We need a small driverless robot that sorts totes in a warehouse. It takes one tote at a feed point, drives over a floor of coded mats and hands the tote sideways to the right conveyor. Dealers sell it to warehouses that run dozens or hundreds, and the warehouse's own people do the repairs, so it has to come apart with ordinary hand tools. Plan on 1,500 a year.

A tote is 650 x 440 x 360 mm, weighs 3 kg and holds up to 30 kg. It mustn't slide off on the way. A radio tag sits on its long side, halfway along and about 50 mm up, and the robot has to check it. The conveyors' tops are 208 mm above the mats and run at 1 m/s; the tote should arrive level, 5 to 10 mm higher. Cells are 850 mm square, and each robot must turn on the spot while its neighbours do the same. I want 2 m/s and 1.5 m/s2 fully loaded, and a stop within 1 m from full speed, by a button at either end, to IEC 60204-1. The floor is level but dusty, with flush joints and hollows of up to 4 mm. Every cell has magnetic strips and a radio tag, which can be read from up to 20 mm above the mat. The charging dock has two sprung pins 26 mm apart, 78 mm up, and gives 40 A at 24 V. I'd like four hours' work from less than ten minutes there. One person must be able to lift the empty robot by its ends, so 25 kg at most.

Parts and assembly should stay under 2,800 euros. We're a sheet-metal shop with no welders, and there is money for only two large moulds.

**Design reasoning**

**What the brief means in newtons**

1. **Moving mass.** I set a budget of 20 kg for the robot; adding up the pieces gives about 22.5 kg, and I allow 1 kg for cables. With 33 kg of tote and goods that makes 56.5 kg.
   - Starting at 1.5 m/s2 takes 56.5 × 1.5 = 85 N.
   - Stopping from 2 m/s within 1 m needs at least 2 m/s2. I take 2.5 m/s2, which gives 0.8 s and 0.8 m, and costs 141 N.

**Handing over a tote level**

2. **A cross belt carries the tote.** A tilting tray is simpler, but at a friction of 0.3 it must tilt 17 degrees before the tote slides. Over 440 mm that lifts one edge by 129 mm, so the tote can't arrive level. The belt's top is at 216 mm, 8 mm above the conveyors.

3. **A motor roller pulls the belt.** Sliding 33 kg over the bed at a friction of 0.3 takes 97 N. The roller gives 2.8 N m / 28.5 mm = 98 N rated and 175 N at its peak of 5 N m. Breaking loose at 0.45 takes 146 N, so the peak covers it. At 340 rpm the belt runs at 1 m/s.

4. **Ribs guide the belt.** It is 400 mm wide on rollers only 408 mm apart, too short to steer by crowned rollers. A rib under each edge runs beside the rollers' ends. The idler slides 18 mm inward, so that the belt and its ribs slip on from the side.

**Turning inside one cell**

5. **Round ends and a fence on three sides.** The body is a circle of 330 mm radius cut to 480 mm wide, so its ends stay in place as it turns. The fence is 700 mm long inside, for a 650 mm tote. Its outermost corner lies 214 and 355 mm from the centre, and sweeps a circle of 829 mm. The fourth side stays open; there friction and the held belt keep the tote.

**Grip that grows with the load**

6. **Two wheels and the rear castor form one rocker.**
   - With wheels and castors fixed rigidly, the wheels hang free in a hollow.
   - With wheels on plain springs, grip doesn't follow the load. At a friction of 0.4, the 85 N need 212 N on the wheels, nearly the empty robot's whole weight of 231 N.
   - On the rocker, the body rests on a pivot 135 mm behind the wheels and 126 mm ahead of the rear castor's contact. The wheels so take 126/261 = 48% of the pivot's load, whatever it is. In reverse the castor swings round, and they take 80/215 = 37%. Two springs of 30 N add grip when empty.

7. **The wheels swing down, never up.** Rubber buffers stop them after 5 mm at a lever of 201 mm, or 1.4 degrees, which follows a hollow of about 4.5 mm. Polyurethane sleeves stop them at level. With the whole load at the belt's edge, the common centre lies 33 × 230 / 56.5 = 134 mm out. The near wheel stands at 221 mm and carries it.

**Wheel drive without gears**

8. **A frameless motor sits inboard of each wheel.** Each wheel needs 85 / 2 × 0.065 = 2.8 N m to start and 4.6 N m for the hard stop. The motor gives 2.4 N m rated and 6 N m at peak; 2 m/s takes 294 of its 400 rpm.
   - A gear motor could be smaller, but its teeth would wear under constant reversing.
   - A hub motor doesn't fit: the windings alone are 34 mm long, as wide as the wheel.

9. **Axle and bearings.** As a tote leaves, the near wheel carries about 33 × 9.81 × 230 / 221 = 337 N. It overhangs the outer bearing by 27.5 mm, which bends the 15 mm steel axle to 28 MPa. Tripled for the notches at its steps and keyway, that is 84 MPa, where C45 stands about 250 MPa in rotating bending. The outer 6002 bearing sees about 510 N, against a static rating of 2.85 kN. A lip seal keeps dust out of the drive. Cups round the castors shield the boards from what the wheels throw up; how the boards last in dust is to be tested.

**Power, stopping and sensing**

10. **Lithium titanate cells.** 5 Ah at 40 A charges in 7.5 minutes, eight times the capacity per hour. Common lithium-ion cells don't stand that daily.

11. **A controlled stop, with a backup.** Both buttons lie in one line to the drive contactor and the servo boards. The boards brake first; capacitors then run down, cut the power and load the windings, whatever the firmware does.

12. **A plastic window in the floor.** Aluminium would screen the mat's radio tag. The window is 3 mm of polycarbonate. The Hall bars lie in pockets milled 2 mm deep in it, with their sensors about 15 mm above the mat; on its face they would be at 17 mm, and at 21 mm over a hollow.

**Spending only two large moulds**

13. **Sheet carries, plastic covers.** A cast chassis would need a third large tool. Chassis, supports, rails and fence are 5052 sheet, with press-in nuts instead of welds. The deck stands on twelve spacers that pass through the cover, so the cover bears none of the load. One mould makes the cover; the other makes half a skirt, used twice.

14. **Like parts for both sides.** One motor housing, one deck support and one servo board serve left and right, and the same board runs the belt. This follows from the price aim.

**For making**

- Sheet pieces: laser and brake, 3 mm for frame, brackets, rails and end guards, 1.5 or 2 mm for most of the rest. The castors' cups are spun from 1 mm. Holes keep clear of the bends.
- Motor housing: 6063 extrusion, sawn. Both bores are cut in one set-up, so that stator and shield line up.
- Wheels and end shields: A380 die castings with draft; only seats, joint faces, threads and the wheel's hub are machined.
- Tyres: TPU moulded onto the wheels.
- Cover and skirt: ABS, 3 mm walls with draft.
- Bars and pivot blocks: 6061, sawn or laser cut, then machined.
- Bought: motors, motor roller, belt, bearings, castors, battery, contactors, readers and plugs.

**For cables and assembly**

1. Press nuts and dowels into the sheet, and bolt in the two spring posts.
2. Fit floor sensors, charge block, front castor, buttons, boards and battery.
3. Build both wheel drives on the bench. Join them with two bars, then add the rear castor and the deck supports.
4. Lower this running gear onto the chassis. Fit sleeves and springs, and set each nut with the axle level.
5. Plug in the harness. Motor and encoder cables leave the rocker in free loops.
6. Fit skirt, cover, wheels and deck base.
7. Build the deck, slipping the belt on before the second rail. Screw it down, slide the fence on and connect two plugs.

For service, two plugs and six screws free the deck with its fence.

**Check against the brief**

| Target | Verdict |
|---|---|
| 30 kg in a 3 kg tote | Wheels met. Belt met only at peak pull, as 98 N rated against 97 N leaves no margin; friction on its bed to be tested |
| Tote stays on | To be tested; the open side relies on friction |
| Tote's tag checked | Reader faces the tag, 52 mm above the belt; range to be tested |
| Level, 5 to 10 mm above the conveyor, 1 m/s | Met on a flat mat: 8 mm, 1 m/s. Missed with the near wheel in a 4 mm hollow, where about 4 mm is left. A higher deck doesn't cure it, as the far wheel in such a hollow lifts the edge by 1.5 mm. This stays open: hollows under the mats at the conveyors must be packed to 2 mm, which leaves about 6 mm, and the buyer has yet to agree |
| Turns within 850 mm | Met: 829 mm, if each robot stands within 10 mm of its cell's middle |
| 2 m/s, 1.5 m/s2 | Motors met on peak torque: 2.8 of 6 N m. Each start runs 1.3 s above rated, so heating is to be tested. By my estimate the laden robot's wheels carry about 265 N as it starts forward and 235 N in reverse, over the 212 N of point 6; their grip is to be tested |
| Stop within 1 m | 0.8 m if the tyres grip at 0.6, to be tested. At the 0.4 of point 6 they hold only about 94 N, which takes 1.2 m, with brakes too; the wheels then need more load, from stronger springs or a pivot nearer to them. Missed if a controller fails: about 1.8 m after a reset, and up to 2 m more if it hangs for the second that the capacitors last. Each axle needs a spring-applied brake of at least 4.6 N m, which the buttons drop as they cut the motors' power; the pair may weigh 1.5 kg, and its room has to be worked out. With 58 kg then moving and 0.05 s to drop, that stops it in about 0.9 m, to be tested |
| IEC 60204-1 | Laid out as a category 1 stop; to be tested. Plain buttons wouldn't count as emergency stops, so these have red mushroom heads, before brackets painted yellow. The heads are 30 mm wide, so that they can't jam in their 40 mm recesses, and stand 6 mm proud of the cover, so that a palm can drive them home. With the brakes it becomes category 0 |
| Hollows of 4 mm | Met: about 4.5 mm |
| Floor codes read within 20 mm | Strips met on a flat mat: 15 mm. Over a hollow it may be 19 mm, which the pockets in the window keep within reach; this and the tag are to be tested |
| Dock pins | Met: 26 mm apart, 78 mm up |
| Charge under 10 minutes | 7.5 minutes at a full 40 A; to be tested. The buyer must say whether the dock's voltage rises to the 28 V of a full pack |
| Four hours | To be tested without the brakes, missed with them. 120 Wh gives 30 W on average, and the electronics may take 17 W. The brakes' coils would take about 40 W while it drives, so they must be held at half voltage; that takes 10 W, and at worst leaves 3 W for the motors. Rolling alone needs about 8 W, at a friction of 0.02 and 1 m/s, laden out and empty back, so the charge lasts 3.4 hours at most. The electronics must come down to about 8 W, which leaves the motors 12 W; the run is then to be tested |
| 25 kg, lifted by the ends | To be weighed: about 23.5 kg with cables, over my own budget. The brakes bring it to the full 25 kg, with no margin left, so about 1 kg must come off the sheet pieces; which of them can spare it has to be worked out. The end guards are the handles, to be tested with half the weight on each |
| Hand tools | Met for whole units, with keys, spanners, a screwdriver and a wheel puller. Missed for the bearings, which are pressed in place; the spare parts list must therefore have drives, idlers and pivot blocks whole, for dealers to stock |
| No welders, two large moulds | Met |
| 2,800 euros | Not costed; sheet structure and shared parts serve it. Pieces, bought units and assembly have to be priced at 1,500 a year |

Three weak spots stay open. The wheels can't yield to a ridge, so they lift the robot over it and the mats must stay flush. Goods packed about 120 mm behind the middle unload the front castor at full acceleration, or about 80 mm behind it in a hard stop in reverse, by my estimate. The buffers catch the body at 1.4 degrees, but this must be tested with goods packed against the rear end; if the robot still tips over its rear castor, it must reverse more slowly with a load. And the fuses lie under the cover, so changing one means 24 screws; the cover needs a hatch over them, unless the buyer says he can do without.

The model that follows doesn't have the brakes, the thriftier electronics or the lighter sheet pieces yet. All three, and the tests of tipping, of stopping and of the tote's hold on the belt, hold up its release; the rest can follow before series production.

design.py (build123d, millimetres) builds the pieces and their assembly, and ends with product, the parts list, where each made piece names the folder of its shop programs. Its other words: bodies: what moves as one, the first standing still; joins: how the copies of a body hold; joints: a tree, each at 0 in the pose drawn; holds_by: the pair that keeps a setting, or hand, or load; loose: taken away before the rest moves; stops: copies that meet at the end of a range; couples: gears, screws, belts and cables; rolls: how it runs on the floor; springs: their two ends; cables: drawn only; order: each copy with the way it comes from, and how far; show: about six seconds of the product at work; along: threaded on before the wire is fixed; carries: the load of its use; yearly: how many are made in a year; spec: the ratings, loads, sizes and flows of such a product; drives: what moves each axis; tools: tool points with their payload. Part 1 of 4:

FILE: design.py
"""Tote sorting robot, 30 kg belt type: two direct-drive wheels on a rocker, two castors, and a cross belt inside a fence.

The origin lies on the floor between the wheels. The robot drives toward -y and hands its load out toward -x.
"""

import functools
import math

from build123d import *


# ---------------------------------------------------------------- cover and skirt
BODY_R, BODY_W, CORNER_R = 330, 480, 30  # the ends are concentric with the turn on the spot
SEAM_Z, CREASE_Z, TOP_Z, PLINTH_Z = 64, 120, 132, 140
PLINTH_W, PLINTH_L, PLINTH_R = 346, 412, 22
WALL, RIB, DRAFT, ROOT_R = 3, 1.8, 1.5, 0.6
ARCH_W, ARCH_R, ARCH_X = 140, 80, 200.5
WELL_X, WELL_Y, WELL_Z, WELL_T = 197, 72, 68, 2.4  # walls round each wheel
PANEL_END_X, PANEL_SIDE_YS, PANEL_Z, PANEL_DEEP, PANEL_RAMP = 122, (97, 195), 72, 2, 45  # sunk panels in the side wall, which run out into the chamfer
RIB_X, RIB_Y, RIB_H = 95, 150, 9
SLIT_W, SLIT_H = 6, 33
NOTCH_W, NOTCH_H = 74, 23
BUTTON_TURN, BUTTON_Z, BUTTON_R, RECESS_D = 32, 71, 318, 40
LAMP_Y, LAMP_PITCH, LAMP_W, LAMP_L = 275, 20, 12, 16  # three status lamps on top
LAMP_BOSS_X, LAMP_BOSS_H, LENS_T = 38, 8, 1.5
BOSS_D, PILOT_D = 6.4, 2.4  # for 2.9 tapping screws
SWITCH_Y, SWITCH_WELL, SWITCH_WELL_R, SWITCH_PANEL = -275, (50, 24, 6), 5, 2  # the main switch lies sunk in a slot on top, at the front
SOCKET_X, SOCKET_Y, SOCKET_THREADS, SOCKET_PLAY = 125, 232, (20, 16), 0.2  # the leads of motor roller and tote reader plug into the top, under the rear guard
SHELL_HOLE_D, SHELL_SCREW_L = 5.2, 8  # room round the M4 screws of cover and skirt for shrinkage and warmth
SKIRT_Z, SKIRT_TOP, SKIRT_INSET, SKIRT_DRAFT, SKIRT_EDGE_R = 12, 67, 3.6, 3, 6
SKIRT_OPEN_W, SKIRT_OPEN_R = 336, 283
GUSSETS, GUSSET_SPREAD, GUSSET_H, GUSSET_PLAY = 8, 76, 18, 0.5  # they find the chassis' rim
SKIRT_HOLES = [(-179, -100), (-179, -205), (-90, -288), (90, -288), (179, -205), (179, -100)]

# ---------------------------------------------------------------- chassis
PLATE, SHEET = 3, 2  # thick and thin aluminium sheet
BEND_R = {3: 4, 2: 2, 1.5: 1.5}  # inside radius by thickness
CLEAR = {3: 3.4, 4: 4.5, 5: 5.5, 6: 6.6}  # clearance holes
CLINCH = {3: (4.2, 6.3, 1.5), 4: (5.4, 7.9, 2), 5: (6.4, 8.7, 2)}  # shank, body, height
STANDOFF = {3: 4.2, 4: 7.1}
CHASSIS_Z = SKIRT_Z + WALL
FLOOR_Z = CHASSIS_Z + PLATE
CHASSIS_R, CHASSIS_W = 316, 398
FLANGE_Y0, FLANGE_Y1, FLANGE_Z = 82, 225, 45
MOTOR_NOTCH_X, MOTOR_NOTCH_W, MOTOR_NOTCH_R = 128, 40, 5  # the motors dip into it as the rocker swings
NOSE_Y, NOSE_W, NOSE_Z, NOSE_WINDOW = 308, 80, 93, (46, 16)
SUPPORT_X, SUPPORT_L, SUPPORT_TOP_L, SUPPORT_FOOT, SUPPORT_TOP_W = 156, 410, 376, 26, 48
SUPPORT_Z = PLINTH_Z - WALL
SUPPORT_ARCH_W, SUPPORT_ARCH_Z, SUPPORT_ARCH_R = 160, 114, 30
SUPPORT_HOLES = [(139, y) for y in (-190, -95, 95, 190)]
SUPPORT_DOWELS, SUPPORT_DOWEL_D = [(139, y) for y in (-160, 160)], 4.2
COVER_HOLES = [(119, y) for y in (-140, 0, 140)]
DECK_HOLES = [(139, 70 * k - 175) for k in range(6)]
DECK_STANDOFF, DECK_STANDOFF_PLAY = (5.3, 10, 5), 1.4  # bore, outside, height: plain spacers carry the deck through the cover

# ---------------------------------------------------------------- wheel and its drive; stations are distances from the middle plane
WHEEL_D, WHEEL_X, WHEEL_W, TYRE_W, TYRE_EDGE_R = 130, 221, 34, 31, 3
AXLE_Z = WHEEL_D / 2
RIM_D, RIM_CROWN, RIM_T, WEB_T = 114, 0.6, 3, 3.5
DISH_D, DISH_DEEP, BOSS_TOP_D, BOSS_H = 60, 12, 26, 3
HUB_D, SEAT_L, WHEEL_RIBS = 22, 21, 6
TYRE_KEYS, TYRE_KEY, TYRE_KEY_DRAFT = 12, (12, 16, 1.2), 2  # wide, long, high: cast on the rim, they lock the tyre to it
SUPPORT_WASHER = (12, 18, 1.2)  # DIN 988 S, hardened: it spreads the wheel screw's pull from the axle's shoulder over the hub
PULLER_D, PULLER_PCD = 5, 44
SEAT_D, KEY_B, KEY_L, KEY_DEEP, KEYWAY_TO = 12, 4, 16, 2.5, 7.8  # DIN 6885
HUB_X1 = WHEEL_X + WHEEL_W / 2 - DISH_DEEP + BOSS_H
SHOULDER_X = HUB_X1 - SEAT_L
HUB_X0 = SHOULDER_X + SUPPORT_WASHER[2]
KEY_X = SHOULDER_X + 2 + KEY_L / 2
HOUSING_X1, HOUSING_L, HOUSING_R, HOUSING_CORE_D = 195, 60, 46.5, 81.2
HOUSING_X0 = HOUSING_X1 - HOUSING_L
EAR_AT, EAR_R, EAR_TAP = 36, 5.5, 14
FOOT_W, FOOT_T, FOOT_Z, DOWEL_D, DOWEL_L, DOWEL_OUT = 152, 10, 25, 4, 10, 5
FOOT_X, FOOT_HOLE_Y, FOOT_HOLE_PITCH, DOWEL_PITCH = HOUSING_X0 + HOUSING_L / 2, 66, 24, 46  # two dowels square each drive to the pivot bar
STATOR_D, STATOR_BORE, STACK_L, COIL_H, STATOR_X = 85, 63, 23, 5.5, 183  # frameless motor 85 x 23
ROTOR_D, ROTOR_BORE, ROTOR_L, SLOTS, POLES = 61.8, 51, 27, 18, 20
ROTOR_X = STATOR_X + (ROTOR_L - STACK_L) / 2
STATOR_SEAT_D, COIL_ROOM_D, DOWEL_FIT_D = 85.05, 82, 4.03
SHIELD_T, SPIGOT_H, SPIGOT_T, SPIGOT_PLAY = 4, 3, 3, 0.04
SHIELD_HUB_D, SHIELD_HUB_H, SEAL_HUB_D, SEAL_HUB_Z = 40, 6, 34, 11
WHEEL_BEARING = (15, 32, 9, 20.4)  # 6002: bore, outside, width, inner ring
BEARING_FIT, BEARING_SLIDE = 0.01, 0.02  # rings that turn are tight (k5, K7); rings that stand slide (g6, H7)
SHIELD_SEAT_D = WHEEL_BEARING[1] + BEARING_SLIDE
WAVE_WASHER, SHIM = (26.4, 31.6, 0.4, 1.6), (22, 31.9, 0.5)  # bore, outside, thickness, working height; they preload the bearings with 50 N
INNER_HUB_H = SHIELD_HUB_H + WAVE_WASHER[3] + SHIM[2]
SEAT_Z = WHEEL_BEARING[2] - SHIELD_HUB_H  # the floor of both shields' bearing seats
END_WASHER = (5.3, 15, 2)  # DIN 7349
SEAL_D, SEAL_W = 26, 7  # lip seal 15 x 26 x 7
LEAD_R, LEAD_HOLE_D, GROMMET_WALL = 31, 12, 2  # where the motor's cable leaves
ENCODER_PITCH, ENCODER_Z, ENCODER_BOSS_D, ENCODER_SIZE = 40, 10.5, 8, (50, 26)
CAP_SIZE, CAP_Z, CAP_WALL, CAP_NOTCH_W = (60, 36), 16, 1.8, 14
AXLE_X0, AXLE_X1, COLLAR_D, PRESS_D, COLLAR_X0, COLLAR_X1 = 134, HUB_X1 - 0.5, 22, 20, 145, 170
MAGNET_D, MAGNET_H, MAGNET_SUNK, MAGNET_X = 6, 3, 2, HOUSING_X0 - ENCODER_Z + 3
HOLDER_D, HOLDER_PIN_L, HOLDER_SEAT_L = 10, 3.5, 4  # keeps the axle's steel from shorting the magnet's field
ROTOR_HUB_LIP, ROTOR_LIP_D, ROTOR_HUB_CUP_D, PRESS_FIT, GLUE_GAP = 2, 54, 43, 0.05, 0.04
LEAD_IN, CAST_R = 0.5, 0.8

# ---------------------------------------------------------------- castors and rocker
CASTOR_Y, CASTOR_H, CASTOR_D, CASTOR_TRAIL, CASTOR_PLATE, CASTOR_PITCH, CASTOR_T = 238, 69, 50, 23, 60, 48, 2
CUP_D, CUP_T, CUP_R, CUP_HOLE_D, CASTOR_ROOM_D = 104, 1, 8, 10, 110  # a cup round each castor keeps what its wheel throws up from the boards
MOUNT_Z = CASTOR_H + CUP_T
BRACKET_W, BRACKET_SPAN, BRACKET_L, BRACKET_PITCH = 68, 116, 184, (160, 44)
# Both wheel drives and the rear castor form one rocker; the body rests on its pivot, well behind the load, and on the front castor.
# Two springs press the wheels down, and they follow a hollow of 4.5 mm. They can't rise past level, so the robot doesn't heel as a tote leaves.
AXLE_BAR_W, AXLE_BAR_H, AXLE_BAR_L = 20, 15, 2 * HOUSING_X1  # two bars tie the drives' feet into one stiff axle; two horns of the rear one reach back to the pivot
AXLE_BAR_Z = FOOT_Z + FOOT_T
BAR_TOP_Z = AXLE_BAR_Z + AXLE_BAR_H
PIVOT_Y, PIVOT_Z, ROCK = 135, AXLE_BAR_Z + AXLE_BAR_H / 2, 1.4  # the wheels swing down by ROCK degrees
PIVOT_D, PIVOT_L, PIVOT_WASHER = 8, 10, (8.4, 16, 1.6)  # shoulder screw ISO 7379, washer ISO 7089
BUSH_D, BUSH_W, BALL_D, BALL_W, BUSH_FIT = 16, 5, 13, 8, 0.02  # spherical plain bearing GE 8 C, ISO 12240-1: it lines itself up, however the supports are bent
BLOCK_T, BLOCK_R, BLOCK_BORE, BLOCK_EAR_R, BLOCK_REACH, BLOCK_PITCH = 10, 14, 14, 7, 20, 28
BLOCK_X = SUPPORT_X - PLATE - BLOCK_T
PIVOT_X, PIVOT_FLOAT = BLOCK_X + BUSH_W / 2, (PIVOT_L - BALL_W - PIVOT_WASHER[2]) / 2
HORN_X = PIVOT_X - BALL_W / 2 - PIVOT_FLOAT - PIVOT_WASHER[2]  # the milled pad that the shoulder seats on
HORN_W, HORN_END, HORN_PAD, HORN_ROOT_R, HORN_END_R = 14, 10, 1, 8, 2
POST_X, POST_L, POST_HOLE_D, POST_NOTCH_W = 119, 70, 8, 20  # two M6 bolts stand in the floor and pass through the axle bar
SLEEVE, POST_WASHER = (6.5, 12, 25), (6.4, 18, 1.6)  # the upper stop: with the robot on a flat plate, each nut is run down until its washer touches the sleeve
SPRING_D, SPRING_WIRE, SPRING_COILS, SPRING_FREE, SPRING_L = 16, 1.4, 5, 39, SLEEVE[2]  # 2.1 N/mm: each presses with 30 N, and with 20 N at the lower stop
ARM_W, ARM_Y0, ARM_Y1, ARM_TAIL_YS = 16, -FOOT_HOLE_Y - AXLE_BAR_W / 2, 182, (138, 172)
ARM_H = MOUNT_Z - BAR_TOP_Z
CARRIER_T, CARRIER_W, CARRIER_TAIL_W, CARRIER_TAIL_Y, CARRIER_R = 6, 64, 20, 129, 6
BUFFER_D, BUFFER_H = 20, 2  # rubber under the front feet is the lower stop

# ---------------------------------------------------------------- battery, boards and sensors
BATTERY, BATTERY_Y = (200, 70, 100), -147
TRAY_L, TRAY_LIP_L, TRAY_LIP_H, STRAP_W = 252, 180, 25, 40
PAD_SIZE, PAD_R, PAD_T, PAD_SQUEEZE = (180, 36), 3, 6, 2  # soft foam of 10 kPa, which presses with 65 N
STRAP_PITCH, STRAP_H = (232, 22), BATTERY[2] + PAD_T - PAD_SQUEEZE + SHEET
CONTACTOR_AT, CONTACTOR, CONTACTOR_PITCH, STUD_PITCH, STUD_H = (128, 228), (32, 32, 38), 48, 16, 18
FUSE, FUSE_PITCH, FUSE_STANDOFF_H, EAR_T = (68, 24, 22), 84, 6, 3
STUD_D, STUD_BOSS_H, STUD_FUSE, STUD_FUSE_TOP, STUD_FUSE_T = 6, 4, (24, 12, 14), 6, 1  # the logic's fuses sit on the charge contactor's studs; its case keeps them from turning
STUD_WASHER, SPRING_WASHER = (6.4, 12, 1.6), (6.8, 11.8, 1.6)  # ISO 7089, DIN 127 pressed flat: on each stud they lie between the lugs and a lock nut
STUD_FUSE_REACH = (CONTACTOR[0] - STUD_PITCH + STUD_FUSE[0]) / 2 + 0.1
RESISTOR, RESISTOR_PITCH, RESISTOR_AT = (44, 20, 15), 56, (88, 202)
BUTTON_BRACKET_W, BUTTON_BRACKET_FOOT, BUTTON_BRACKET_Z, BUTTON_HOLE_D = 48, 58, 93, 22.2
BUTTON_HOLES = [(-12, -272), (12, -272)]
BUTTON_TRAVEL, BUTTON_DEEP = 3, 37
MUSHROOM_D, MUSHROOM_H, MUSHROOM_TOP = 30, 10, 18  # the head stands proud of the cover, even when pressed
CHARGE_Z, CHARGE_BLOCK, CHARGE_WALL, CHARGE_SCREW_PITCH = 78, (78, 21, 14), 2.5, 60
CONTACT_PITCH, CONTACT_D, CONTACT_H, CONTACT_L, CONTACT_THREAD, CONTACT_TUBE_D, CONTACT_TUBE_L = 26, 12, 3, 32, 14, 10, 20
KNURL_D, KNURL_L = 5.3, 4  # under each contact's head: it bites into the block, so that the stud can't turn
BOARD_T, BOARD_HOLE_D, BOARD_MARGIN = 1.6, 3.2, 4
SERVO_SIZE, SERVO_Y, SERVO_Z, SERVO_STANDOFF_H = (96, 88), 135, 74, 10
SERVO_AIR, SERVO_AIR_Z, SERVO_AIR_R = (64, 36), 92, 12
MAIN_SIZE, MAIN_AT, MAIN_STANDOFF_H = (110, 66), (73, 147), 10
LAMP_SIZE = (88, 22)
WINDOW_W, WINDOW_T, OPENING_W = 222, 3, 190
WINDOW_HOLES = [(a * u, b * v) for u, v in ((103, 60), (60, 103)) for a in (1, -1) for b in (1, -1)]
HALL_AT, HALL_X0, HALL_X1, HALL_W, HALL_PITCH, HALL_HOLE_PITCH = 80, -66, 90, 20, 20, 120
HALL_SUNK, HALL_PLAY = 2, 0.3  # the bars lie in pockets in the window, to read the strips over a hollow
FLUX_SIZE, FLUX_R, FLUX_T, FLUX_GAP = (132, 16), 2, 0.5, 3
TAG_READER, TAG_READER_PITCH = (76, 60, 8), 64
AERIAL, AERIAL_AT = (60, 14, 0.5), (130, 256)
CLIP_BASE, CLIP_BORE, CLIP_WALL = (10, 16, 1.2), 6, 1
CLIP_AXIS = CLIP_BASE[2] + CLIP_WALL + CLIP_BORE / 2
# Where the plugs sit on each board.
SERVO_SOCKETS = {"motor": (38, 22), "power": (38, 0), "feedback": (-42, 24), "bus": (-42, 2)}
POWER_SOCKETS = {"inlet": (44, -10), "belt": (28, -25), "right": (12, -25), "left": (-4, -25), "feed": (48, 14), "belt bus": (-15, -28), "right bus": (-28, -28), "left bus": (-41, -28),
                 "link": (-50, 0), "brake": (-13, -13), "drive coil": (36, 27), "charge coil": (25, 27), "front stop": (14, 27), "rear stop": (3, 27), "switch": (48, 21.5)}
MAIN_SOCKETS = {"hall 1": (10, -28), "hall 2": (-38, -28), "hall 3": (-22, -28), "hall 4": (-6, -28), "tag": (24, -28), "tote": (37, -28), "link": (50, 0), "lamps": (38, 27), "aerial": (-49, 18)}
HALL_SOCKET, ENCODER_SOCKET, LAMP_SOCKET = (80, 0), (0, -9), (10, -7)

# ---------------------------------------------------------------- belt deck
BELT_Z, BELT_W, BELT_T, ROLLER_D, ROLLER_X = 216, 400, 2, 55, 204
ROLLER_Z = BELT_Z - BELT_T - ROLLER_D / 2
RAIL_Y, RAIL_Z0, RAIL_Z1, RAIL_FLANGE_W, RAIL_FLANGE_L, RAIL_NOSE_R = 203, 163, 211, 25, 356, 22  # the noses keep fingers out of the rollers' nips
GUIDE, GUIDE_Y, GUIDE_PLAY = (6, 4, 4), 196, 0.5  # base, top, height: a K6 rib under each edge of the belt runs beside the rollers' ends
ROLLER_END_Y = GUIDE_Y - GUIDE[0] / 2 - GUIDE_PLAY
SLOT_X0, SLOT_X1 = ROLLER_X - 18, ROLLER_X + 5  # with the idler right in, the belt's rib passes over both rollers with 10 mm of slack
TENSIONER, TENSIONER_X, TENSIONER_HOLE_XS, DIMPLE_DEEP, TENSION_SCREW_L = (30, 10), 180, (155, 169), 1.5, 50  # 0.2% of stretch puts 400 N on each block, close to the rail's web; the screws' heads stand clear of the noses
TENSION_Y = RAIL_Y + PLATE + TENSIONER[1] / 2
RELIEF_W = 4  # beside the flange's bend
BASE_W, BASE_SLOPE, BASE_TOP, BASE_WINDOW, BASE_PLAY = 310, 15.5, 180, (214, 316), 0.4  # the play lets the deck drop in
BASE_Z = SUPPORT_Z + DECK_STANDOFF[2]
BASE_HOLES = [(x, 172) for x in (-135, 0, 135)]
BAR_X, BAR_W, BAR_H, BAR_WAIST_H, BAR_END_L, BAR_NOTCH_H, BAR_HOLE_ZS = 62, 8, 35, 20, 24, 5, (185, 195)
BED_T, BED_X0, BED_X1, BED_LIP, BED_TAB_W, BED_TAB_Z, BED_STANDOFF_H = 1.5, -172, 160, 15, 50, 183, 14  # it ends clear of the idler's whole travel
BED_Y = RAIL_Y - BED_STANDOFF_H + BED_T  # the bed lies between the belt's ribs
BED_Z = BELT_Z - BELT_T
BED_HOLES = [(-125, 192), (125, 192)]
ROLLER_SHAFT_D, ROLLER_FLATS, ROLLER_SHAFT_Y = 12, 10, 216
IDLER_BEARING = (12, 28, 8, 17.1)  # 6001
TUBE_WALL, TUBE_SEAT_D, IDLER_HUB_L, IDLER_LIP, IDLER_FLANGE = 2, 51.5, 12, 3, 2
IDLER_BAR_D, IDLER_END_D, IDLER_END_Y, IDLER_PLAY = 16, 10, 218, 0.2
IDLER_BEARING_Y = ROLLER_END_Y - IDLER_LIP - IDLER_BEARING[2]

# ---------------------------------------------------------------- fence and load
FENCE_Y, FENCE_X0, FENCE_X1, FENCE_Z, FENCE_BEVEL, FENCE_CORNER_R = 355, -195, 249, 316, 34, 12
SHELF_X0, SHELF_X1, SHELF_Y = -175, 150, 211
SHELF_Z = RAIL_Z1 - 2 * PLATE  # the end guards are of thick sheet: hands lift the robot by them
SHELF_HOLES, SHELF_SLOT = [(x, 220) for x in (-155, -60, 35, 130)], 2  # slots in the rails take the fence as wide as its bends make it
SIDE_Z0, LAP_L = 214, 34
LIP_W, LIP_L = 19, 590  # stiffens the side guard and closes the gap to the belt
LIP_Z = SIDE_Z0 - SHEET - BEND_R[SHEET]
LAP_HOLES = [(196, 236), (196, 294)]
READER_Z, READER_FACE, READER_FACE_R, READER_BODY, READER_PITCH = 268, (110, 94, 6), 26, (56, 46, 28), 84
HOOD, HOOD_FLANGE, HOOD_PITCH, HOOD_CABLE_X, HOOD_SLOT_W = (150, 94, 36), 18, (170, 56), 17, 6
EYE, EYE_Y, EYE_PITCH, EYE_SLOT = (14, 34, 12), 63, 26, (7, 12)  # a distance sensor in the hood lets the belt stop the tote short of the fence
TOTE, TOTE_RIM_H, TOTE_FOOT_H, TOTE_INSET, TOTE_WALL = (440, 650, 360), 45, 22, 10, 3

UP, DOWN, RIGHT, LEFT, REAR, FRONT = (0, 0, 1), (0, 0, -1), (1, 0, 0), (-1, 0, 0), (0, 1, 0), (0, -1, 0)
ON_FLOOR = (Align.CENTER, Align.CENTER, Align.MIN)
BOTH = (Location(), Rot(0, 0, 180))  # the lower body is the same after half a turn
SIDES = (1, -1)


def tan(degrees):
    return math.tan(math.radians(degrees))


def grid(dx, dy, x=0, y=0):
    """The corners of a rectangle about x, y."""
    return [(x + a * dx / 2, y + b * dy / 2) for a in SIDES for b in SIDES]


def pair(pitch, x=0, y=0):
    return [(x - pitch / 2, y), (x + pitch / 2, y)]


def opposite(points):
    """The points, and the same after half a turn."""
    return [(s * x, s * y) for s in SIDES for x, y in points]


def turned(points, degrees):
    return [tuple(Vector(x, y).rotate(Axis.Z, degrees))[:2] for x, y in points]


def board_holes(size, x=0, y=0):
    return grid(size[0] - 2 * BOARD_MARGIN, size[1] - 2 * BOARD_MARGIN, x, y)


def bent(plane, t, *corners):
    """The section of a sheet t thick whose middle line runs through the corners."""
    with BuildSketch(plane) as section:
        with BuildLine():
            FilletPolyline(*corners, radius=BEND_R[t] + t / 2)
        trace(line_width=t)
    return section.sketch


def discs(plane, d, points):
    with BuildSketch(plane) as sketch:
        with Locations(*points):
            Circle(d / 2)
    return sketch.sketch


def half_section(points):
    """Half the section of a round piece, from (radius, z)."""
    with BuildSketch(Plane.XZ) as section:
        with BuildLine():
            Polyline(*points, close=True)
        make_face()
    return section.sketch


def roots(part, z):
    """The edges where bosses rise from the level face at the height z."""
    face = part.faces().filter_by(Plane.XY).filter_by(lambda f: abs(f.center().Z - z) < 0.01).sort_by(SortBy.AREA)[-1]
    return [edge for wire in face.inner_wires() for edge in wire.edges()]


def wall_at(y):
    """The upright plane across y; its sketches read x and z, and it is extruded toward -y."""
    return Plane.XZ.offset(-y)


EARS = grid(2 * EAR_AT, 2 * EAR_AT)
FOOT_HOLES = grid(FOOT_HOLE_PITCH, 2 * FOOT_HOLE_Y, FOOT_X)
DOWEL_HOLES = grid(DOWEL_PITCH, 2 * FOOT_HOLE_Y, FOOT_X)  # in both feet, so that one housing serves left and right
POSTS = [(s * POST_X, -FOOT_HOLE_Y) for s in SIDES]
BLOCK_HOLES = pair(BLOCK_PITCH, 0, BLOCK_REACH)
PIVOT_HOLES = [(PIVOT_Y + y, PIVOT_Z + z) for y, z in BLOCK_HOLES]
BRACKET_HOLES = grid(*BRACKET_PITCH, 0, -CASTOR_Y)
STRAP_HOLES = grid(*STRAP_PITCH, 0, BATTERY_Y)
CONTACTOR_HOLES = opposite(pair(CONTACTOR_PITCH, *CONTACTOR_AT))
RESISTOR_HOLES = pair(RESISTOR_PITCH, *RESISTOR_AT)
BUTTON_FOOT_HOLES = opposite(turned(BUTTON_HOLES, BUTTON_TURN))
MAIN_HOLES = [p for s in SIDES for p in board_holes(MAIN_SIZE, s * MAIN_AT[0], MAIN_AT[1])]
SERVO_HOLES = [p for s in (-1, 1) for p in board_holes(SERVO_SIZE, s * SERVO_Y, SERVO_Z)]
SOCKETS = pair(2 * SOCKET_X, 0, SOCKET_Y)  # motor roller, tote reader
HALL_HOLES = [p for k in range(4) for p in turned(pair(HALL_HOLE_PITCH, 0, HALL_AT), 90 * k)]
EYE_HOLES = [(EYE_Y, READER_Z + s * EYE_PITCH / 2) for s in SIDES]


# ================================================================ cover and skirt
def plan(z, inset):
    """The body's outline at the height z, set in by inset."""
    with BuildSketch(Plane.XY.offset(z)) as outline:
        Circle(BODY_R - inset)
        Rectangle(BODY_W - 2 * inset, 3 * BODY_R, mode=Mode.INTERSECT)
        fillet(outline.vertices(), CORNER_R - inset)
    return outline.sketch


@functools.cache
def cover_body(wall):
    """The solid that lies wall under the cover's skin."""
    crease, top, plinth = CREASE_Z - wall * tan(22.5), TOP_Z - wall, PLINTH_Z - wall
    with BuildPart() as body:
        extrude(plan(SEAM_Z, wall), crease - SEAM_Z, taper=DRAFT)
        extrude(body.faces().sort_by(Axis.Z)[-1], top - crease, taper=45)
        with BuildSketch(Plane.XY.offset(top)):
            inset = wall * tan(22.5)
            RectangleRounded(PLINTH_W - 2 * inset, PLINTH_L - 2 * inset, PLINTH_R - inset)
        extrude(amount=plinth - top, taper=45)
        fillet(body.edges().filter_by_position(Axis.Z, crease - 0.1, plinth + 0.1).filter_by(Plane.XY), 5 - wall / 2)
    return body.part


@functools.cache
def panels(wall):
    """The room of the six sunk panels, with wall round it. Their ends are ramps."""
    sunk, out = PANEL_DEEP + (TOP_Z - SEAM_Z) * tan(DRAFT), 2 * PANEL_DEEP
    r, x, (y0, y1) = BODY_R - sunk, BODY_W / 2 - sunk, PANEL_SIDE_YS
    turn = math.degrees(math.asin(PANEL_END_X / r))
    with BuildPart() as room:
        with BuildSketch(Plane((0, 0, TOP_Z), RIGHT, DOWN)):
            foot, high = r * math.cos(math.radians(turn)), BODY_R + out
            flare = PANEL_END_X + (high - foot) * tan(PANEL_RAMP + turn)
            Polygon((-PANEL_END_X, foot), (PANEL_END_X, foot), (flare, high), (-flare, high), align=None)
            Circle(r, mode=Mode.SUBTRACT)
            flare = (sunk + out) * tan(PANEL_RAMP)
            Polygon((x, y1), (x, y0), (x + sunk + out, y0 - flare), (x + sunk + out, y1 + flare), align=None)
            mirror(about=Plane.YZ)
            mirror(about=Plane.XZ)
            if wall:
                offset(amount=wall, kind=Kind.INTERSECTION)
        extrude(amount=TOP_Z - PANEL_Z + wall, taper=DRAFT)
    return room.part


def switch_well(wall):
    """The main switch's slot, with wall round it."""
    with BuildPart() as well:
        with BuildSketch(Plane.XY.offset(TOP_Z)):
            with Locations((0, SWITCH_Y)):
                RectangleRounded(SWITCH_WELL[0] + 2 * wall, SWITCH_WELL[1] + 2 * wall, SWITCH_WELL_R + wall)
        extrude(amount=-SWITCH_WELL[2] - wall, taper=2 * DRAFT)
        fillet(well.edges().group_by(Axis.Z)[0], ROOT_R + wall)
    return well.part


@functools.cache
def cover_skin():
    """The cover as one solid, with its panels and its slot."""
    with BuildPart() as skin:
        add(cover_body(0))
        add(panels(0), mode=Mode.SUBTRACT)
        add(switch_well(0), mode=Mode.SUBTRACT)
    return skin.part


def make_cover():
    under = TOP_Z - WALL
    with BuildPart() as inside:  # wheel wells, ribs and the panels' backs
        with BuildSketch(Plane.XY.offset(under + 1)):
            with Locations(*[turn * Pos(WELL_X, 0) for turn in BOTH]):
                Rectangle(BODY_W / 2 - WELL_X, 2 * (WELL_Y + WELL_T), align=(Align.MIN, Align.CENTER))
                with Locations((WELL_T, 0)):
                    Rectangle(BODY_W / 2 - WELL_X, 2 * WELL_Y, align=(Align.MIN, Align.CENTER), mode=Mode.SUBTRACT)
        extrude(amount=WELL_Z - under - 1, taper=0.55)
        with BuildSketch(Plane.YZ):  # room for the motors
            with Locations((0, SEAM_Z)):
                Trapezoid(2 * HOUSING_R + 10, AXLE_Z + HOUSING_R + 5 - SEAM_Z, 88, align=(Align.CENTER, Align.MIN))
        extrude(amount=BODY_W, both=True, mode=Mode.SUBTRACT)
        with BuildSketch(Plane.XY.offset(under + 1)):
            with Locations(*grid(2 * RIB_X, BODY_R + PLINTH_L / 2)):
                Rectangle(RIB, BODY_R - PLINTH_L / 2 - 4)
            with Locations(*grid((BODY_W + PLINTH_W) / 2, 2 * RIB_Y)):
                Rectangle((BODY_W - PLINTH_W) / 2 - 4, RIB)
        extrude(amount=-RIB_H - 1, taper=1)
        add(panels(WALL))
        add(cover_body(WALL / 2), mode=Mode.INTERSECT)
        add(panels(0), mode=Mode.SUBTRACT)
    with BuildPart() as cover:
        add(cover_skin())
        add(cover_body(WALL), mode=Mode.SUBTRACT)
        add(inside.part)
        add(switch_well(SWITCH_PANEL))
        add(switch_well(0), mode=Mode.SUBTRACT)
        with BuildSketch(Plane.XY.offset(TOP_Z - SWITCH_WELL[2])):  # the switch's cut-out
            with Locations((0, SWITCH_Y)):
                Rectangle(ROCKER_SWITCH_CUT_W, ROCKER_SWITCH_CUT_L + 0.2)
        extrude(amount=-SWITCH_PANEL, mode=Mode.SUBTRACT)
        with BuildSketch(Plane.YZ.offset(ARCH_X)) as arch:  # wheel arches
            with Locations((0, AXLE_Z)):
                Circle(ARCH_R)
            with Locations((0, SEAM_Z - 1)):
                Trapezoid(ARCH_W + 2, ARCH_R + 5, 89, align=(Align.CENTER, Align.MIN), mode=Mode.INTERSECT)
        opening = extrude(amount=BODY_W / 4, mode=Mode.SUBTRACT)
        mirror(opening, Plane.YZ, mode=Mode.SUBTRACT)
        for turn in BOTH:  # recesses of the red buttons
            with BuildSketch(Plane(turn * Rot(0, 0, BUTTON_TURN) * wall_at(-BUTTON_R).location)):
                with BuildLine():
                    arc = CenterArc((0, BUTTON_Z), RECESS_D / 2, 3, 174)
                    foot = RECESS_D / 2 + 0.5
                    Polyline(arc @ 1, (-foot, SEAM_Z - 1), (foot, SEAM_Z - 1), arc @ 0)
                make_face()
            extrude(amount=20, mode=Mode.SUBTRACT)
        for y, wide, high in ((-BODY_R, SLIT_W, SLIT_H), (BODY_R, NOTCH_W, NOTCH_H)):  # front slit, charge notch
            with BuildSketch(wall_at(y)) as notch:
                with Locations((0, SEAM_Z - 1)):
                    Trapezoid(wide + 1, high + 1, 88.5, align=(Align.CENTER, Align.MIN))
                fillet(notch.vertices().group_by(Axis.Y)[-1], 2)
            extrude(amount=10, both=True, mode=Mode.SUBTRACT)
        with BuildSketch(Plane.XY.offset(under)):  # lamp windows
            with Locations((0, LAMP_Y)), GridLocations(LAMP_PITCH, 0, 3, 1):
                RectangleRounded(LAMP_W, LAMP_L, 2)
        extrude(amount=WALL, mode=Mode.SUBTRACT)
        extrude(discs(Plane.XY.offset(under), BOSS_D, pair(2 * LAMP_BOSS_X, 0, LAMP_Y)), -LAMP_BOSS_H, taper=1)
        extrude(discs(Plane.XY.offset(under - LAMP_BOSS_H), PILOT_D, pair(2 * LAMP_BOSS_X, 0, LAMP_Y)), LAMP_BOSS_H + 0.7, taper=0.6, mode=Mode.SUBTRACT)
        for d, points in ((DECK_STANDOFF[1] + DECK_STANDOFF_PLAY, opposite(DECK_HOLES)), (SHELL_HOLE_D, opposite(COVER_HOLES))):
            extrude(discs(Plane.XY.offset(SUPPORT_Z), d, points), WALL, mode=Mode.SUBTRACT)
        for d, at in zip(SOCKET_THREADS, SOCKETS):
            extrude(discs(Plane.XY.offset(under), d + SOCKET_PLAY, [at]), WALL, mode=Mode.SUBTRACT)
    return cover.part


@functools.cache
def skirt_body(wall):
    """The solid that lies wall inside the front skirt's skin."""
    deep = SKIRT_TOP - SKIRT_Z - wall
    with BuildPart() as body:
        extrude(plan(SKIRT_TOP, SKIRT_INSET + wall), -deep, taper=SKIRT_DRAFT)
        fillet(body.edges().group_by(Axis.Z)[0], SKIRT_EDGE_R - wall)
        split(bisect_by=Plane((0, -ARCH_W / 2 - wall, SKIRT_TOP), z_dir=(0, -1, tan(1))))
    return body.part


def make_skirt():
    with BuildPart() as gussets:
        with BuildSketch(Plane.XY.offset(CHASSIS_Z)):
            with PolarLocations(CHASSIS_R + GUSSET_PLAY, GUSSETS, -90 - GUSSET_SPREAD / 2, GUSSET_SPREAD, endpoint=True):
                Rectangle(BODY_R - CHASSIS_R, RIB, align=(Align.MIN, Align.CENTER))
        extrude(amount=GUSSET_H, taper=1)
        add(skirt_body(WALL / 2), mode=Mode.INTERSECT)
    with BuildPart() as skirt:
        add(skirt_body(0))
        add(skirt_body(WALL), mode=Mode.SUBTRACT)
        add(gussets.part)
        with BuildSketch(Plane.XY.offset(SKIRT_Z)):  # the floor is a flange under the chassis' rim
            Circle(SKIRT_OPEN_R)
            Rectangle(SKIRT_OPEN_W, 3 * BODY_R, mode=Mode.INTERSECT)
            with Locations((0, -CASTOR_Y)):
                Circle(CASTOR_ROOM_D / 2)
            with Locations(*SKIRT_HOLES):
                Circle(SHELL_HOLE_D / 2)
        extrude(amount=WALL, mode=Mode.SUBTRACT)
        with BuildSketch(wall_at(-ARCH_W / 2)):  # the end wall stands only beside the wheels
            with Locations((0, CHASSIS_Z)):
                Trapezoid(2 * ARCH_X, SKIRT_TOP, 91, align=(Align.CENTER, Align.MIN))
        extrude(amount=10, both=True, mode=Mode.SUBTRACT)
        extrude(discs(Plane(Rot(0, 0, BUTTON_TURN) * wall_at(-BUTTON_R).location), RECESS_D, [(0, BUTTON_Z)]), 20, mode=Mode.SUBTRACT)
    return skirt.part


def make_lamp_lens():
    with BuildPart() as lens:
        with BuildSketch():
            RectangleRounded(2 * LAMP_PITCH + LAMP_W + 10, LAMP_L + 10, 3)
        extrude(amount=-LENS_T)
        with BuildSketch():
            with GridLocations(LAMP_PITCH, 0, 3, 1):
                RectangleRounded(LAMP_W - 0.4, LAMP_L - 0.4, 2)
        extrude(amount=WALL, taper=2)
        with BuildSketch(Plane.XY.offset(-LENS_T)):
            with GridLocations(LAMP_PITCH, 0, 3, 1):
                RectangleRounded(LAMP_W - 2 * LENS_T, LAMP_L - 2 * LENS_T, 1)
        extrude(amount=WALL, taper=2, mode=Mode.SUBTRACT)
        fillet(lens.edges().group_by(Axis.Z)[-2], ROOT_R)
    return lens.part


# ================================================================ chassis
def make_chassis():
    mid, bend = CHASSIS_Z + PLATE / 2, BEND_R[PLATE] + PLATE
    with BuildPart() as chassis:
        with BuildSketch(Plane.XY.offset(CHASSIS_Z)):
            Circle(CHASSIS_R)
            with Locations((0, NOSE_Y - bend)):
                Rectangle(CHASSIS_W - 2 * bend, 3 * CHASSIS_R, align=(Align.CENTER, Align.MAX), mode=Mode.INTERSECT)
        extrude(amount=PLATE)
        x = (CHASSIS_W - PLATE) / 2
        for y in (-FLANGE_Y0, FLANGE_Y1):  # side flanges, ahead of and behind the motors
            extrude(bent(wall_at(y), PLATE, (-x, FLANGE_Z), (-x, mid), (x, mid), (x, FLANGE_Z)), FLANGE_Y1 - FLANGE_Y0, dir=FRONT)
        y = NOSE_Y - PLATE / 2  # the tail that carries the charge block
        extrude(bent(Plane.YZ, PLATE, (CASTOR_Y, mid), (y, mid), (y, NOSE_Z)), NOSE_W / 2, both=True)
        tops = chassis.edges().filter_by(lambda e: abs(e.length - PLATE) < 0.01 and e.center().Z > FLANGE_Z - 1)
        fillet(tops, 5)
        with BuildSketch(wall_at(NOSE_Y)):
            with Locations((0, CHARGE_Z)):
                RectangleRounded(*NOSE_WINDOW, 4)
            with Locations(*pair(CHARGE_SCREW_PITCH, 0, CHARGE_Z)):
                Circle(CLEAR[3] / 2)
        extrude(amount=PLATE, mode=Mode.SUBTRACT)
        with BuildSketch(Plane.XY.offset(CHASSIS_Z)):
            RectangleRounded(OPENING_W, OPENING_W, 5)
            with Locations(*[turn * Pos(MOTOR_NOTCH_X, 0) for turn in BOTH]):
                RectangleRounded(CHASSIS_W / 2, MOTOR_NOTCH_W, MOTOR_NOTCH_R, align=(Align.MIN, Align.CENTER))
            for d, points in ((CASTOR_ROOM_D, opposite([(0, CASTOR_Y)])),
                              (DOWEL_D, opposite(SUPPORT_DOWELS)),
                              (CLEAR[6], POSTS),
                              (CLEAR[5], opposite(SUPPORT_HOLES)),
                              (CLINCH[5][0], BRACKET_HOLES),
                              (CLINCH[4][0], opposite(SKIRT_HOLES) + STRAP_HOLES + CONTACTOR_HOLES + RESISTOR_HOLES + BUTTON_FOOT_HOLES),
                              (CLINCH[3][0], WINDOW_HOLES + MAIN_HOLES)):
                with Locations(*points):
                    Circle(d / 2)
        extrude(amount=PLATE, mode=Mode.SUBTRACT)
    return chassis.part


AXLE_BAR_HOLES = [(s * x, 0) for s in SIDES for x, _ in pair(FOOT_HOLE_PITCH, FOOT_X)]
PIVOT_BAR_DOWELS = [(s * x, 0) for s in SIDES for x, _ in pair(DOWEL_PITCH, FOOT_X)]
HORN_L = PIVOT_Y - FOOT_HOLE_Y


def make_axle_bar():
    with BuildPart() as bar:
        Box(AXLE_BAR_L, AXLE_BAR_W, AXLE_BAR_H, align=ON_FLOOR)
        for d, points in ((CLEAR[6], AXLE_BAR_HOLES), (POST_HOLE_D, pair(2 * POST_X)), (6, [(0, 0)])):  # M6 for the rocker arm
            with Locations(*points):
                Hole(d / 2)
    return bar.part


def pivot_bar_blank(stock=0):
    """The bar with its two horns; stock lies on their pads."""
    with BuildPart() as bar:
        with BuildSketch() as outline:
            with Locations((HORN_X - HORN_W, 0)):
                Rectangle(HORN_W - HORN_PAD, HORN_L + HORN_END, align=Align.MIN)
            with Locations((HORN_X - HORN_W, HORN_L - HORN_END)):
                Rectangle(HORN_W + stock, 2 * HORN_END, align=Align.MIN)
            fillet(outline.vertices().group_by(Axis.Y)[-1].sort_by(Axis.X)[0], HORN_END_R)
            mirror(about=Plane.YZ)
            Rectangle(AXLE_BAR_L, AXLE_BAR_W)
            fillet(outline.vertices().filter_by(lambda v: abs(v.Y - AXLE_BAR_W / 2) < 0.01 and abs(v.X) < HORN_X), HORN_ROOT_R)
        extrude(amount=AXLE_BAR_H)
    return bar.part


def make_pivot_bar():
    with BuildPart() as bar:
        add(pivot_bar_blank())
        for d, points in ((CLEAR[6], AXLE_BAR_HOLES), (DOWEL_FIT_D, PIVOT_BAR_DOWELS), (6, [(0, 0)])):  # M6 for the rocker arm
            with Locations(*points):
                Hole(d / 2)
        extrude(discs(Plane.YZ, 6, [(HORN_L, AXLE_BAR_H / 2)]), HORN_X, both=True, mode=Mode.SUBTRACT)  # M6 for the shoulder screws
    return bar.part


BUSH_SEAT_D = BUSH_D - BUSH_FIT


def pivot_block_blank():
    with BuildPart() as block:
        with BuildSketch() as outline:
            with BuildLine():
                Polyline((0, 0), *reversed(BLOCK_HOLES), close=True)
            make_face()
            offset(amount=BLOCK_EAR_R)
            Circle(BLOCK_R)
            fillet(outline.vertices().filter_by(lambda v: abs(math.hypot(v.X, v.Y) - BLOCK_R) < 0.01 and v.Y > 1), BLOCK_EAR_R)
        extrude(amount=BLOCK_T)
        Hole(BLOCK_BORE / 2)  # the shoulder screw's head lies in it
    return block.part


def make_pivot_block():
    r = BUSH_SEAT_D / 2
    with BuildPart() as block:  # z = 0 faces the horn, whose side loads push the bearing onto its shoulder
        add(pivot_block_blank())
        revolve(half_section([(0, 0), (r + LEAD_IN, 0), (r, LEAD_IN), (r, BUSH_W), (0, BUSH_W)]), Axis.Z, mode=Mode.SUBTRACT)
        with Locations(*BLOCK_HOLES):
            Hole(5 / 2)  # M5
    return block.part


def make_rocker_spring():
    with BuildPart() as spring:
        Cylinder(SPRING_D / 2, SPRING_L, align=ON_FLOOR)
        Hole(SPRING_D / 2 - SPRING_WIRE)
    return spring.part


def make_rocker_arm():
    with BuildPart() as arm:
        with Locations((0, ARM_Y0)):
            Box(ARM_W, ARM_Y1 - ARM_Y0, ARM_H, align=(Align.CENTER, Align.MIN, Align.MIN))
        with Locations(*[(0, s * FOOT_HOLE_Y) for s in SIDES]):
            Hole(CLEAR[6] / 2)
        with Locations(*[(0, y) for y in ARM_TAIL_YS]):
            Hole(6 / 2)  # M6
    return arm.part


def make_deck_support():
    x, low, high = SUPPORT_X - PLATE / 2, FLOOR_Z + PLATE / 2, SUPPORT_Z - PLATE / 2
    with BuildPart() as support:
        extrude(bent(Plane.XZ, PLATE, (SUPPORT_X - SUPPORT_FOOT, low), (x, low), (x, high), (SUPPORT_X - SUPPORT_TOP_W, high)), SUPPORT_L / 2, both=True)
        with BuildSketch(Plane.YZ) as side:
            knee = SUPPORT_Z - PLATE - BEND_R[PLATE] - 2
            ends = [(SUPPORT_L / 2, FLOOR_Z), (SUPPORT_L / 2, knee - (SUPPORT_L - SUPPORT_TOP_L) / 2), (SUPPORT_TOP_L / 2, knee), (SUPPORT_TOP_L / 2, SUPPORT_Z)]
            Polygon(*ends, *[(-y, z) for y, z in reversed(ends)], align=None)
            RectangleRounded(SUPPORT_ARCH_W, 2 * SUPPORT_ARCH_Z, SUPPORT_ARCH_R, mode=Mode.SUBTRACT)  # arch over the motor and its cables
            with Locations(*SERVO_HOLES):
                Circle(STANDOFF[3] / 2, mode=Mode.SUBTRACT)
            with Locations(*[(s * y, z) for s in SIDES for y, z in PIVOT_HOLES]):  # at both ends, so that one piece serves left and right
                Circle(CLEAR[5] / 2, mode=Mode.SUBTRACT)
            with Locations(*pair(2 * PIVOT_Y, 0, PIVOT_Z)):  # room for the shoulder screw's head
                Circle(BLOCK_BORE / 2 + 1, mode=Mode.SUBTRACT)
            with Locations(*pair(2 * SERVO_Y, 0, SERVO_AIR_Z)):  # air for the boards
                RectangleRounded(*SERVO_AIR, SERVO_AIR_R, mode=Mode.SUBTRACT)
        extrude(amount=SUPPORT_X, mode=Mode.INTERSECT)
        with BuildSketch(Plane.XY.offset(SUPPORT_Z)):  # the way to the spring's nut
            with Locations(*[(POST_X - POST_NOTCH_W / 2, s * FOOT_HOLE_Y) for s in SIDES]):
                SlotCenterToCenter(POST_NOTCH_W, POST_NOTCH_W)
        extrude(amount=-PLATE, mode=Mode.SUBTRACT)
        extrude(discs(Plane.XY.offset(FLOOR_Z), CLINCH[5][0], SUPPORT_HOLES), PLATE, mode=Mode.SUBTRACT)
        extrude(discs(Plane.XY.offset(FLOOR_Z), SUPPORT_DOWEL_D, SUPPORT_DOWELS), PLATE, mode=Mode.SUBTRACT)
        extrude(discs(Plane.XY.offset(SUPPORT_Z), CLINCH[5][0], DECK_HOLES), -PLATE, mode=Mode.SUBTRACT)
        extrude(discs(Plane.XY.offset(SUPPORT_Z), CLINCH[4][0], COVER_HOLES), -PLATE, mode=Mode.SUBTRACT)
    return support.part


def make_castor_bracket():
    low, high, x = FLOOR_Z + PLATE / 2, MOUNT_Z + PLATE / 2, BRACKET_SPAN / 2
    with BuildPart() as bracket:
        extrude(bent(Plane.XZ, PLATE, (-BRACKET_L / 2, low), (-x, low), (-x, high), (x, high), (x, low), (BRACKET_L / 2, low)), BRACKET_W / 2, both=True)
        with BuildSketch():
            RectangleRounded(BRACKET_L, BRACKET_W, 5)
            for d, points in ((CLEAR[5], grid(*BRACKET_PITCH)), (CLINCH[5][0], grid(CASTOR_PITCH, CASTOR_PITCH)), (STANDOFF[4], pair(FUSE_PITCH))):
                with Locations(*points):
                    Circle(d / 2, mode=Mode.SUBTRACT)
        extrude(amount=MOUNT_Z + PLATE, mode=Mode.INTERSECT)
    return bracket.part


def make_castor_carrier():
    with BuildPart() as carrier:
        with BuildSketch() as outline:
            half = [(CARRIER_TAIL_W / 2, CARRIER_TAIL_Y - CASTOR_Y), (CARRIER_W / 2, -CARRIER_W / 2), (CARRIER_W / 2, CARRIER_W / 2)]
            Polygon(*half, *[(-x, y) for x, y in reversed(half)], align=None)
            fillet(outline.vertices(), CARRIER_R)
        extrude(amount=CARRIER_T)
        with Locations(*[(0, y - CASTOR_Y) for y in ARM_TAIL_YS]):
            Hole(CLEAR[6] / 2)
        with Locations(*grid(CASTOR_PITCH, CASTOR_PITCH)):
            Hole(5 / 2)  # M5
    return carrier.part


CUP_H = CASTOR_H - SKIRT_Z


def make_castor_cup():
    with BuildPart() as cup:  # z = 0 lies on the castor's plate, and the wall rises round the wheel
        with Locations((0, 0, -CUP_T)):
            Cylinder(CUP_D / 2, CUP_H + CUP_T, align=ON_FLOOR)
        fillet(cup.edges().filter_by(GeomType.CIRCLE).sort_by(Axis.Z)[0], CUP_R)
        offset(amount=-CUP_T, openings=cup.faces().sort_by(Axis.Z)[-1])
        Hole(CUP_HOLE_D / 2)
        with Locations(*grid(CASTOR_PITCH, CASTOR_PITCH)):
            Hole(CLEAR[5] / 2)
    return cup.part


PITCH = {3: 0.5, 4: 0.7, 5: 0.8, 6: 1.0}


def drilled_depth(d, depth):
    return depth + 3 * PITCH[d]

@functools.cache
def tapped_hole(d, depth):
    """A blind thread from z = 0 downward, with its drilled end."""
    core, end = (d - PITCH[d]) / 2, drilled_depth(d, depth)
    with BuildPart() as hole:
        revolve(half_section([(0, 0), (d / 2, 0), (d / 2, -depth), (core, -depth), (core, -end), (0, -end - core / tan(59))]), Axis.Z)
    return hole.part


def make_battery_tray():
    y, wide = (BATTERY[1] + 1 + SHEET) / 2, BATTERY[1] + 1 - 2 * BEND_R[SHEET]
    with BuildPart() as tray:
        extrude(bent(Plane.YZ, SHEET, (-y, TRAY_LIP_H), (-y, SHEET / 2), (y, SHEET / 2), (y, TRAY_LIP_H)), TRAY_LIP_L / 2, both=True)
        fillet(tray.edges().filter_by(Axis.Y).group_by(Axis.Z)[-1], 4)
        with BuildSketch():
            RectangleRounded(TRAY_L, wide, 5)
        extrude(amount=SHEET)
        with Locations(*grid(*STRAP_PITCH)):
            Hole(CLEAR[4] / 2)
    return tray.part


def make_battery_strap():
    x, high = BATTERY[0] / 2 + 0.5 + SHEET / 2, STRAP_H - SHEET / 2
    with BuildPart() as strap:
        extrude(bent(Plane.XZ, SHEET, (-TRAY_L / 2, SHEET / 2), (-x, SHEET / 2), (-x, high), (x, high), (x, SHEET / 2), (TRAY_L / 2, SHEET / 2)), STRAP_W / 2, both=True)
        fillet(strap.edges().filter_by(Axis.Z).filter_by(lambda e: abs(e.center().X) > TRAY_L / 2 - 1), 4)
        with Locations(*grid(*STRAP_PITCH)):
            Hole(CLEAR[4] / 2)
    return strap.part


def make_battery_pad():
    with BuildPart() as pad:
        with BuildSketch():
            RectangleRounded(*PAD_SIZE, PAD_R)
        extrude(amount=-PAD_T)
    return pad.part


def make_button_bracket():
    y, low = -BUTTON_R + PLATE / 2, FLOOR_Z + PLATE / 2
    with BuildPart() as bracket:
        extrude(bent(Plane.YZ, PLATE, (BUTTON_BRACKET_FOOT - BUTTON_R, low), (y, low), (y, BUTTON_BRACKET_Z)), BUTTON_BRACKET_W / 2, both=True)
        fillet(bracket.edges().filter_by(Axis.Y).group_by(Axis.Z)[-1] + bracket.edges().filter_by(Axis.Z).group_by(Axis.Y)[-1], 4)
        extrude(discs(wall_at(-BUTTON_R), BUTTON_HOLE_D, [(0, BUTTON_Z)]), -PLATE, mode=Mode.SUBTRACT)
        extrude(discs(Plane.XY.offset(FLOOR_Z), CLEAR[4], BUTTON_HOLES), PLATE, mode=Mode.SUBTRACT)
    return bracket.part


def charge_block_body(wall):
    with BuildPart() as body:
        with BuildSketch():
            RectangleRounded(CHARGE_BLOCK[0] - 2 * wall, CHARGE_BLOCK[1] - 2 * wall, 4 - wall)
        extrude(amount=CHARGE_BLOCK[2] - wall, taper=1)
        fillet(body.edges().group_by(Axis.Z)[-1], 3.2 - wall)
    return body.part


def make_charge_block():
    face = CHARGE_BLOCK[2]
    inner = Plane.XY.offset(face - CHARGE_WALL)
    with BuildPart() as block:
        add(charge_block_body(0))
        add(charge_block_body(CHARGE_WALL), mode=Mode.SUBTRACT)
        extrude(discs(inner, CONTACT_TUBE_D + 0.6, pair(CONTACT_PITCH)), CHARGE_WALL - CONTACT_TUBE_L, taper=1)  # sleeves that keep the studs off the chassis
        extrude(discs(inner, BOSS_D, pair(CHARGE_SCREW_PITCH)), CHARGE_WALL - face, taper=1)
        fillet(roots(block.part, face - CHARGE_WALL), ROOT_R)
        extrude(discs(Plane.XY.offset(face - CONTACT_TUBE_L), KNURL_D + 0.3, pair(CONTACT_PITCH)), CONTACT_TUBE_L, taper=0.55, mode=Mode.SUBTRACT)
        extrude(discs(Plane.XY, PILOT_D, pair(CHARGE_SCREW_PITCH)), face - CHARGE_WALL + 0.5, taper=0.6, mode=Mode.SUBTRACT)
    return block.part


def make_charge_contact():
    with BuildPart() as contact:
        Cylinder(CONTACT_D / 2, CONTACT_H, align=ON_FLOOR)
        with Locations((0, 0, -CONTACT_L)):
            Cylinder(5 / 2, CONTACT_L, align=ON_FLOOR)  # M5 at its end
        with Locations((0, 0, -KNURL_L)):
            Cylinder(KNURL_D / 2, KNURL_L, align=ON_FLOOR)
        chamfer(contact.edges().group_by(Axis.Z)[0] + contact.edges().group_by(Axis.Z)[-1], LEAD_IN)
    return contact.part


def make_sensor_window():
    with BuildPart() as window:
        with BuildSketch():
            RectangleRounded(WINDOW_W, WINDOW_W, 8)
        extrude(amount=WINDOW_T)
        with Locations(*WINDOW_HOLES, *HALL_HOLES, *pair(TAG_READER_PITCH)):
            Hole(CLEAR[3] / 2)
        with BuildSketch(Plane.XY.offset(WINDOW_T)):  # pockets of the Hall bars
            with Locations(*[Rot(0, 0, 90 * k) * Pos((HALL_X0 + HALL_X1) / 2, HALL_AT) for k in range(4)]):
                RectangleRounded(HALL_X1 - HALL_X0 + 2 * HALL_PLAY, HALL_W + 2 * HALL_PLAY, 2 + HALL_PLAY)
        extrude(amount=-HALL_SUNK, mode=Mode.SUBTRACT)
    return window.part


def make_flux_plate():
    with BuildPart() as plate:
        with BuildSketch():
            RectangleRounded(*FLUX_SIZE, FLUX_R)
        extrude(amount=FLUX_T)
        with Locations(*pair(HALL_HOLE_PITCH)):
            Hole(CLEAR[3] / 2)
    return plate.part


# ================================================================ circuit boards
def bare_board(size, holes, x=0):
    with BuildPart() as board:
        with BuildSketch():
            with Locations((x, 0)):
                RectangleRounded(*size, 2)
        extrude(amount=BOARD_T)
        with Locations(*holes):
            Hole(BOARD_HOLE_D / 2)
    return board.part


def make_servo_board():
    return bare_board(SERVO_SIZE, board_holes(SERVO_SIZE))


def make_main_board():
    return bare_board(MAIN_SIZE, board_holes(MAIN_SIZE))


def make_power_board():
    return bare_board(MAIN_SIZE, board_holes(MAIN_SIZE))


def make_hall_bar():
    return bare_board((HALL_X1 - HALL_X0, HALL_W), pair(HALL_HOLE_PITCH), (HALL_X0 + HALL_X1) / 2)


def make_encoder_board():
    return bare_board(ENCODER_SIZE, pair(ENCODER_PITCH))


def make_lamp_board():
    return bare_board(LAMP_SIZE, pair(2 * LAMP_BOSS_X))


# ================================================================ wheel drive: z is the axle, pointing outward; y is up
def rim_radius(z):
    """The rim is crowned, which is its draft."""
    return RIM_D / 2 + RIM_CROWN * (1 - abs(z) / (WHEEL_W / 2))


def wheel_face():
    """The wheel's skin, from the rim's back edge over the dish to the hub's face."""
    z, floor = WHEEL_W / 2, WHEEL_W / 2 - DISH_DEEP
    return [(RIM_D / 2, -z), (rim_radius(0), 0), (RIM_D / 2, z), (RIM_D / 2 - RIM_T - 1, z), (DISH_D / 2, floor), (BOSS_TOP_D / 2 + 2, floor), (BOSS_TOP_D / 2, floor + BOSS_H)]


def tyre_keys():
    wide, long, high = TYRE_KEY
    with BuildPart() as keys:
        with BuildSketch():
            with PolarLocations(rim_radius(0) + high, TYRE_KEYS):
                Rectangle(RIM_T + high - 0.5, wide, align=(Align.MAX, Align.CENTER))
        extrude(amount=long / 2, both=True, taper=TYRE_KEY_DRAFT)
    return keys.part


def wheel_casting(bore):
    """The wheel round a hole of the profile bore, which runs from the hub's face to its back."""
    z, under = WHEEL_W / 2, WHEEL_W / 2 - DISH_DEEP - WEB_T
    rim = RIM_D / 2 - RIM_T
    corner = (rim - 0.8, z - WEB_T - 0.5)
    back = [(HUB_D / 2, bore[-1][1]), (HUB_D / 2 + 0.8, under), (DISH_D / 2 + 0.8, under), corner, (rim, -z)]
    with BuildPart() as wheel:
        with BuildSketch(Plane.XZ) as section:
            with BuildLine():
                Polyline(*wheel_face(), *bore, *back, close=True)
            make_face()
            blends = wheel_face()[3:] + back[1:4]
            fillet([v for v in section.vertices() if any(math.dist((v.X, v.Y), p) < 0.01 for p in blends)], 1.2)
        revolve(axis=Axis.Z)
        with BuildPart() as ribs:
            with BuildSketch(Plane.XY.offset(-6)):
                with PolarLocations((HUB_D / 2 + rim) / 2, WHEEL_RIBS, 30):
                    Rectangle(rim - HUB_D / 2 + 1, 1.8)
            extrude(amount=z + 6, taper=-2)
            revolve(half_section([(0, -z), (rim + 1, -z), (rim + 1, z - 2), (DISH_D / 2, under + 1.5), (0, under + 1.5)]), Axis.Z, mode=Mode.INTERSECT)
        add(tyre_keys())
        with BuildSketch(Plane.XY.offset(under)):
            with PolarLocations(PULLER_PCD / 2, 3):
                Circle(PULLER_D / 2 + 0.3)
        extrude(amount=WEB_T, taper=5, mode=Mode.SUBTRACT)
    return wheel.part


def make_wheel():
    r, front, back = SEAT_D / 2, HUB_X1 - WHEEL_X, HUB_X0 - WHEEL_X
    with BuildPart() as wheel:
        add(wheel_casting([(r, front), (r, back + LEAD_IN), (r + LEAD_IN, back)]))
        Box(KEYWAY_TO, KEY_B, WHEEL_W, align=(Align.MIN, Align.CENTER, Align.CENTER), mode=Mode.SUBTRACT)
    return wheel.part


def tyre_ring():
    z, r = TYRE_W / 2, WHEEL_D / 2
    with BuildPart() as tyre:
        with BuildSketch(Plane.XZ) as section:
            with BuildLine():
                Polyline((r - 0.8, -z), (rim_radius(z), -z), (rim_radius(0), 0), (rim_radius(z), z), (r - 0.8, z))
                ThreePointArc((r - 0.8, z), (r, 0), (r - 0.8, -z))
            make_face()
            fillet(section.vertices().group_by(Axis.X)[-1], TYRE_EDGE_R)
        revolve(axis=Axis.Z)
    return tyre.part


def make_tyre():
    with BuildPart() as tyre:
        add(tyre_ring())
        add(tyre_keys(), mode=Mode.SUBTRACT)
    return tyre.part


def motor_outline(z=0):
    with BuildSketch(Plane.XY.offset(z)) as outline:
        Circle(HOUSING_R)
        RectangleRounded(2 * (EAR_AT + EAR_R), 2 * (EAR_AT + EAR_R), EAR_R)
        fillet([v for v in outline.vertices() if abs(math.hypot(v.X, v.Y) - HOUSING_R) < 0.01], 10)
    return outline.sketch
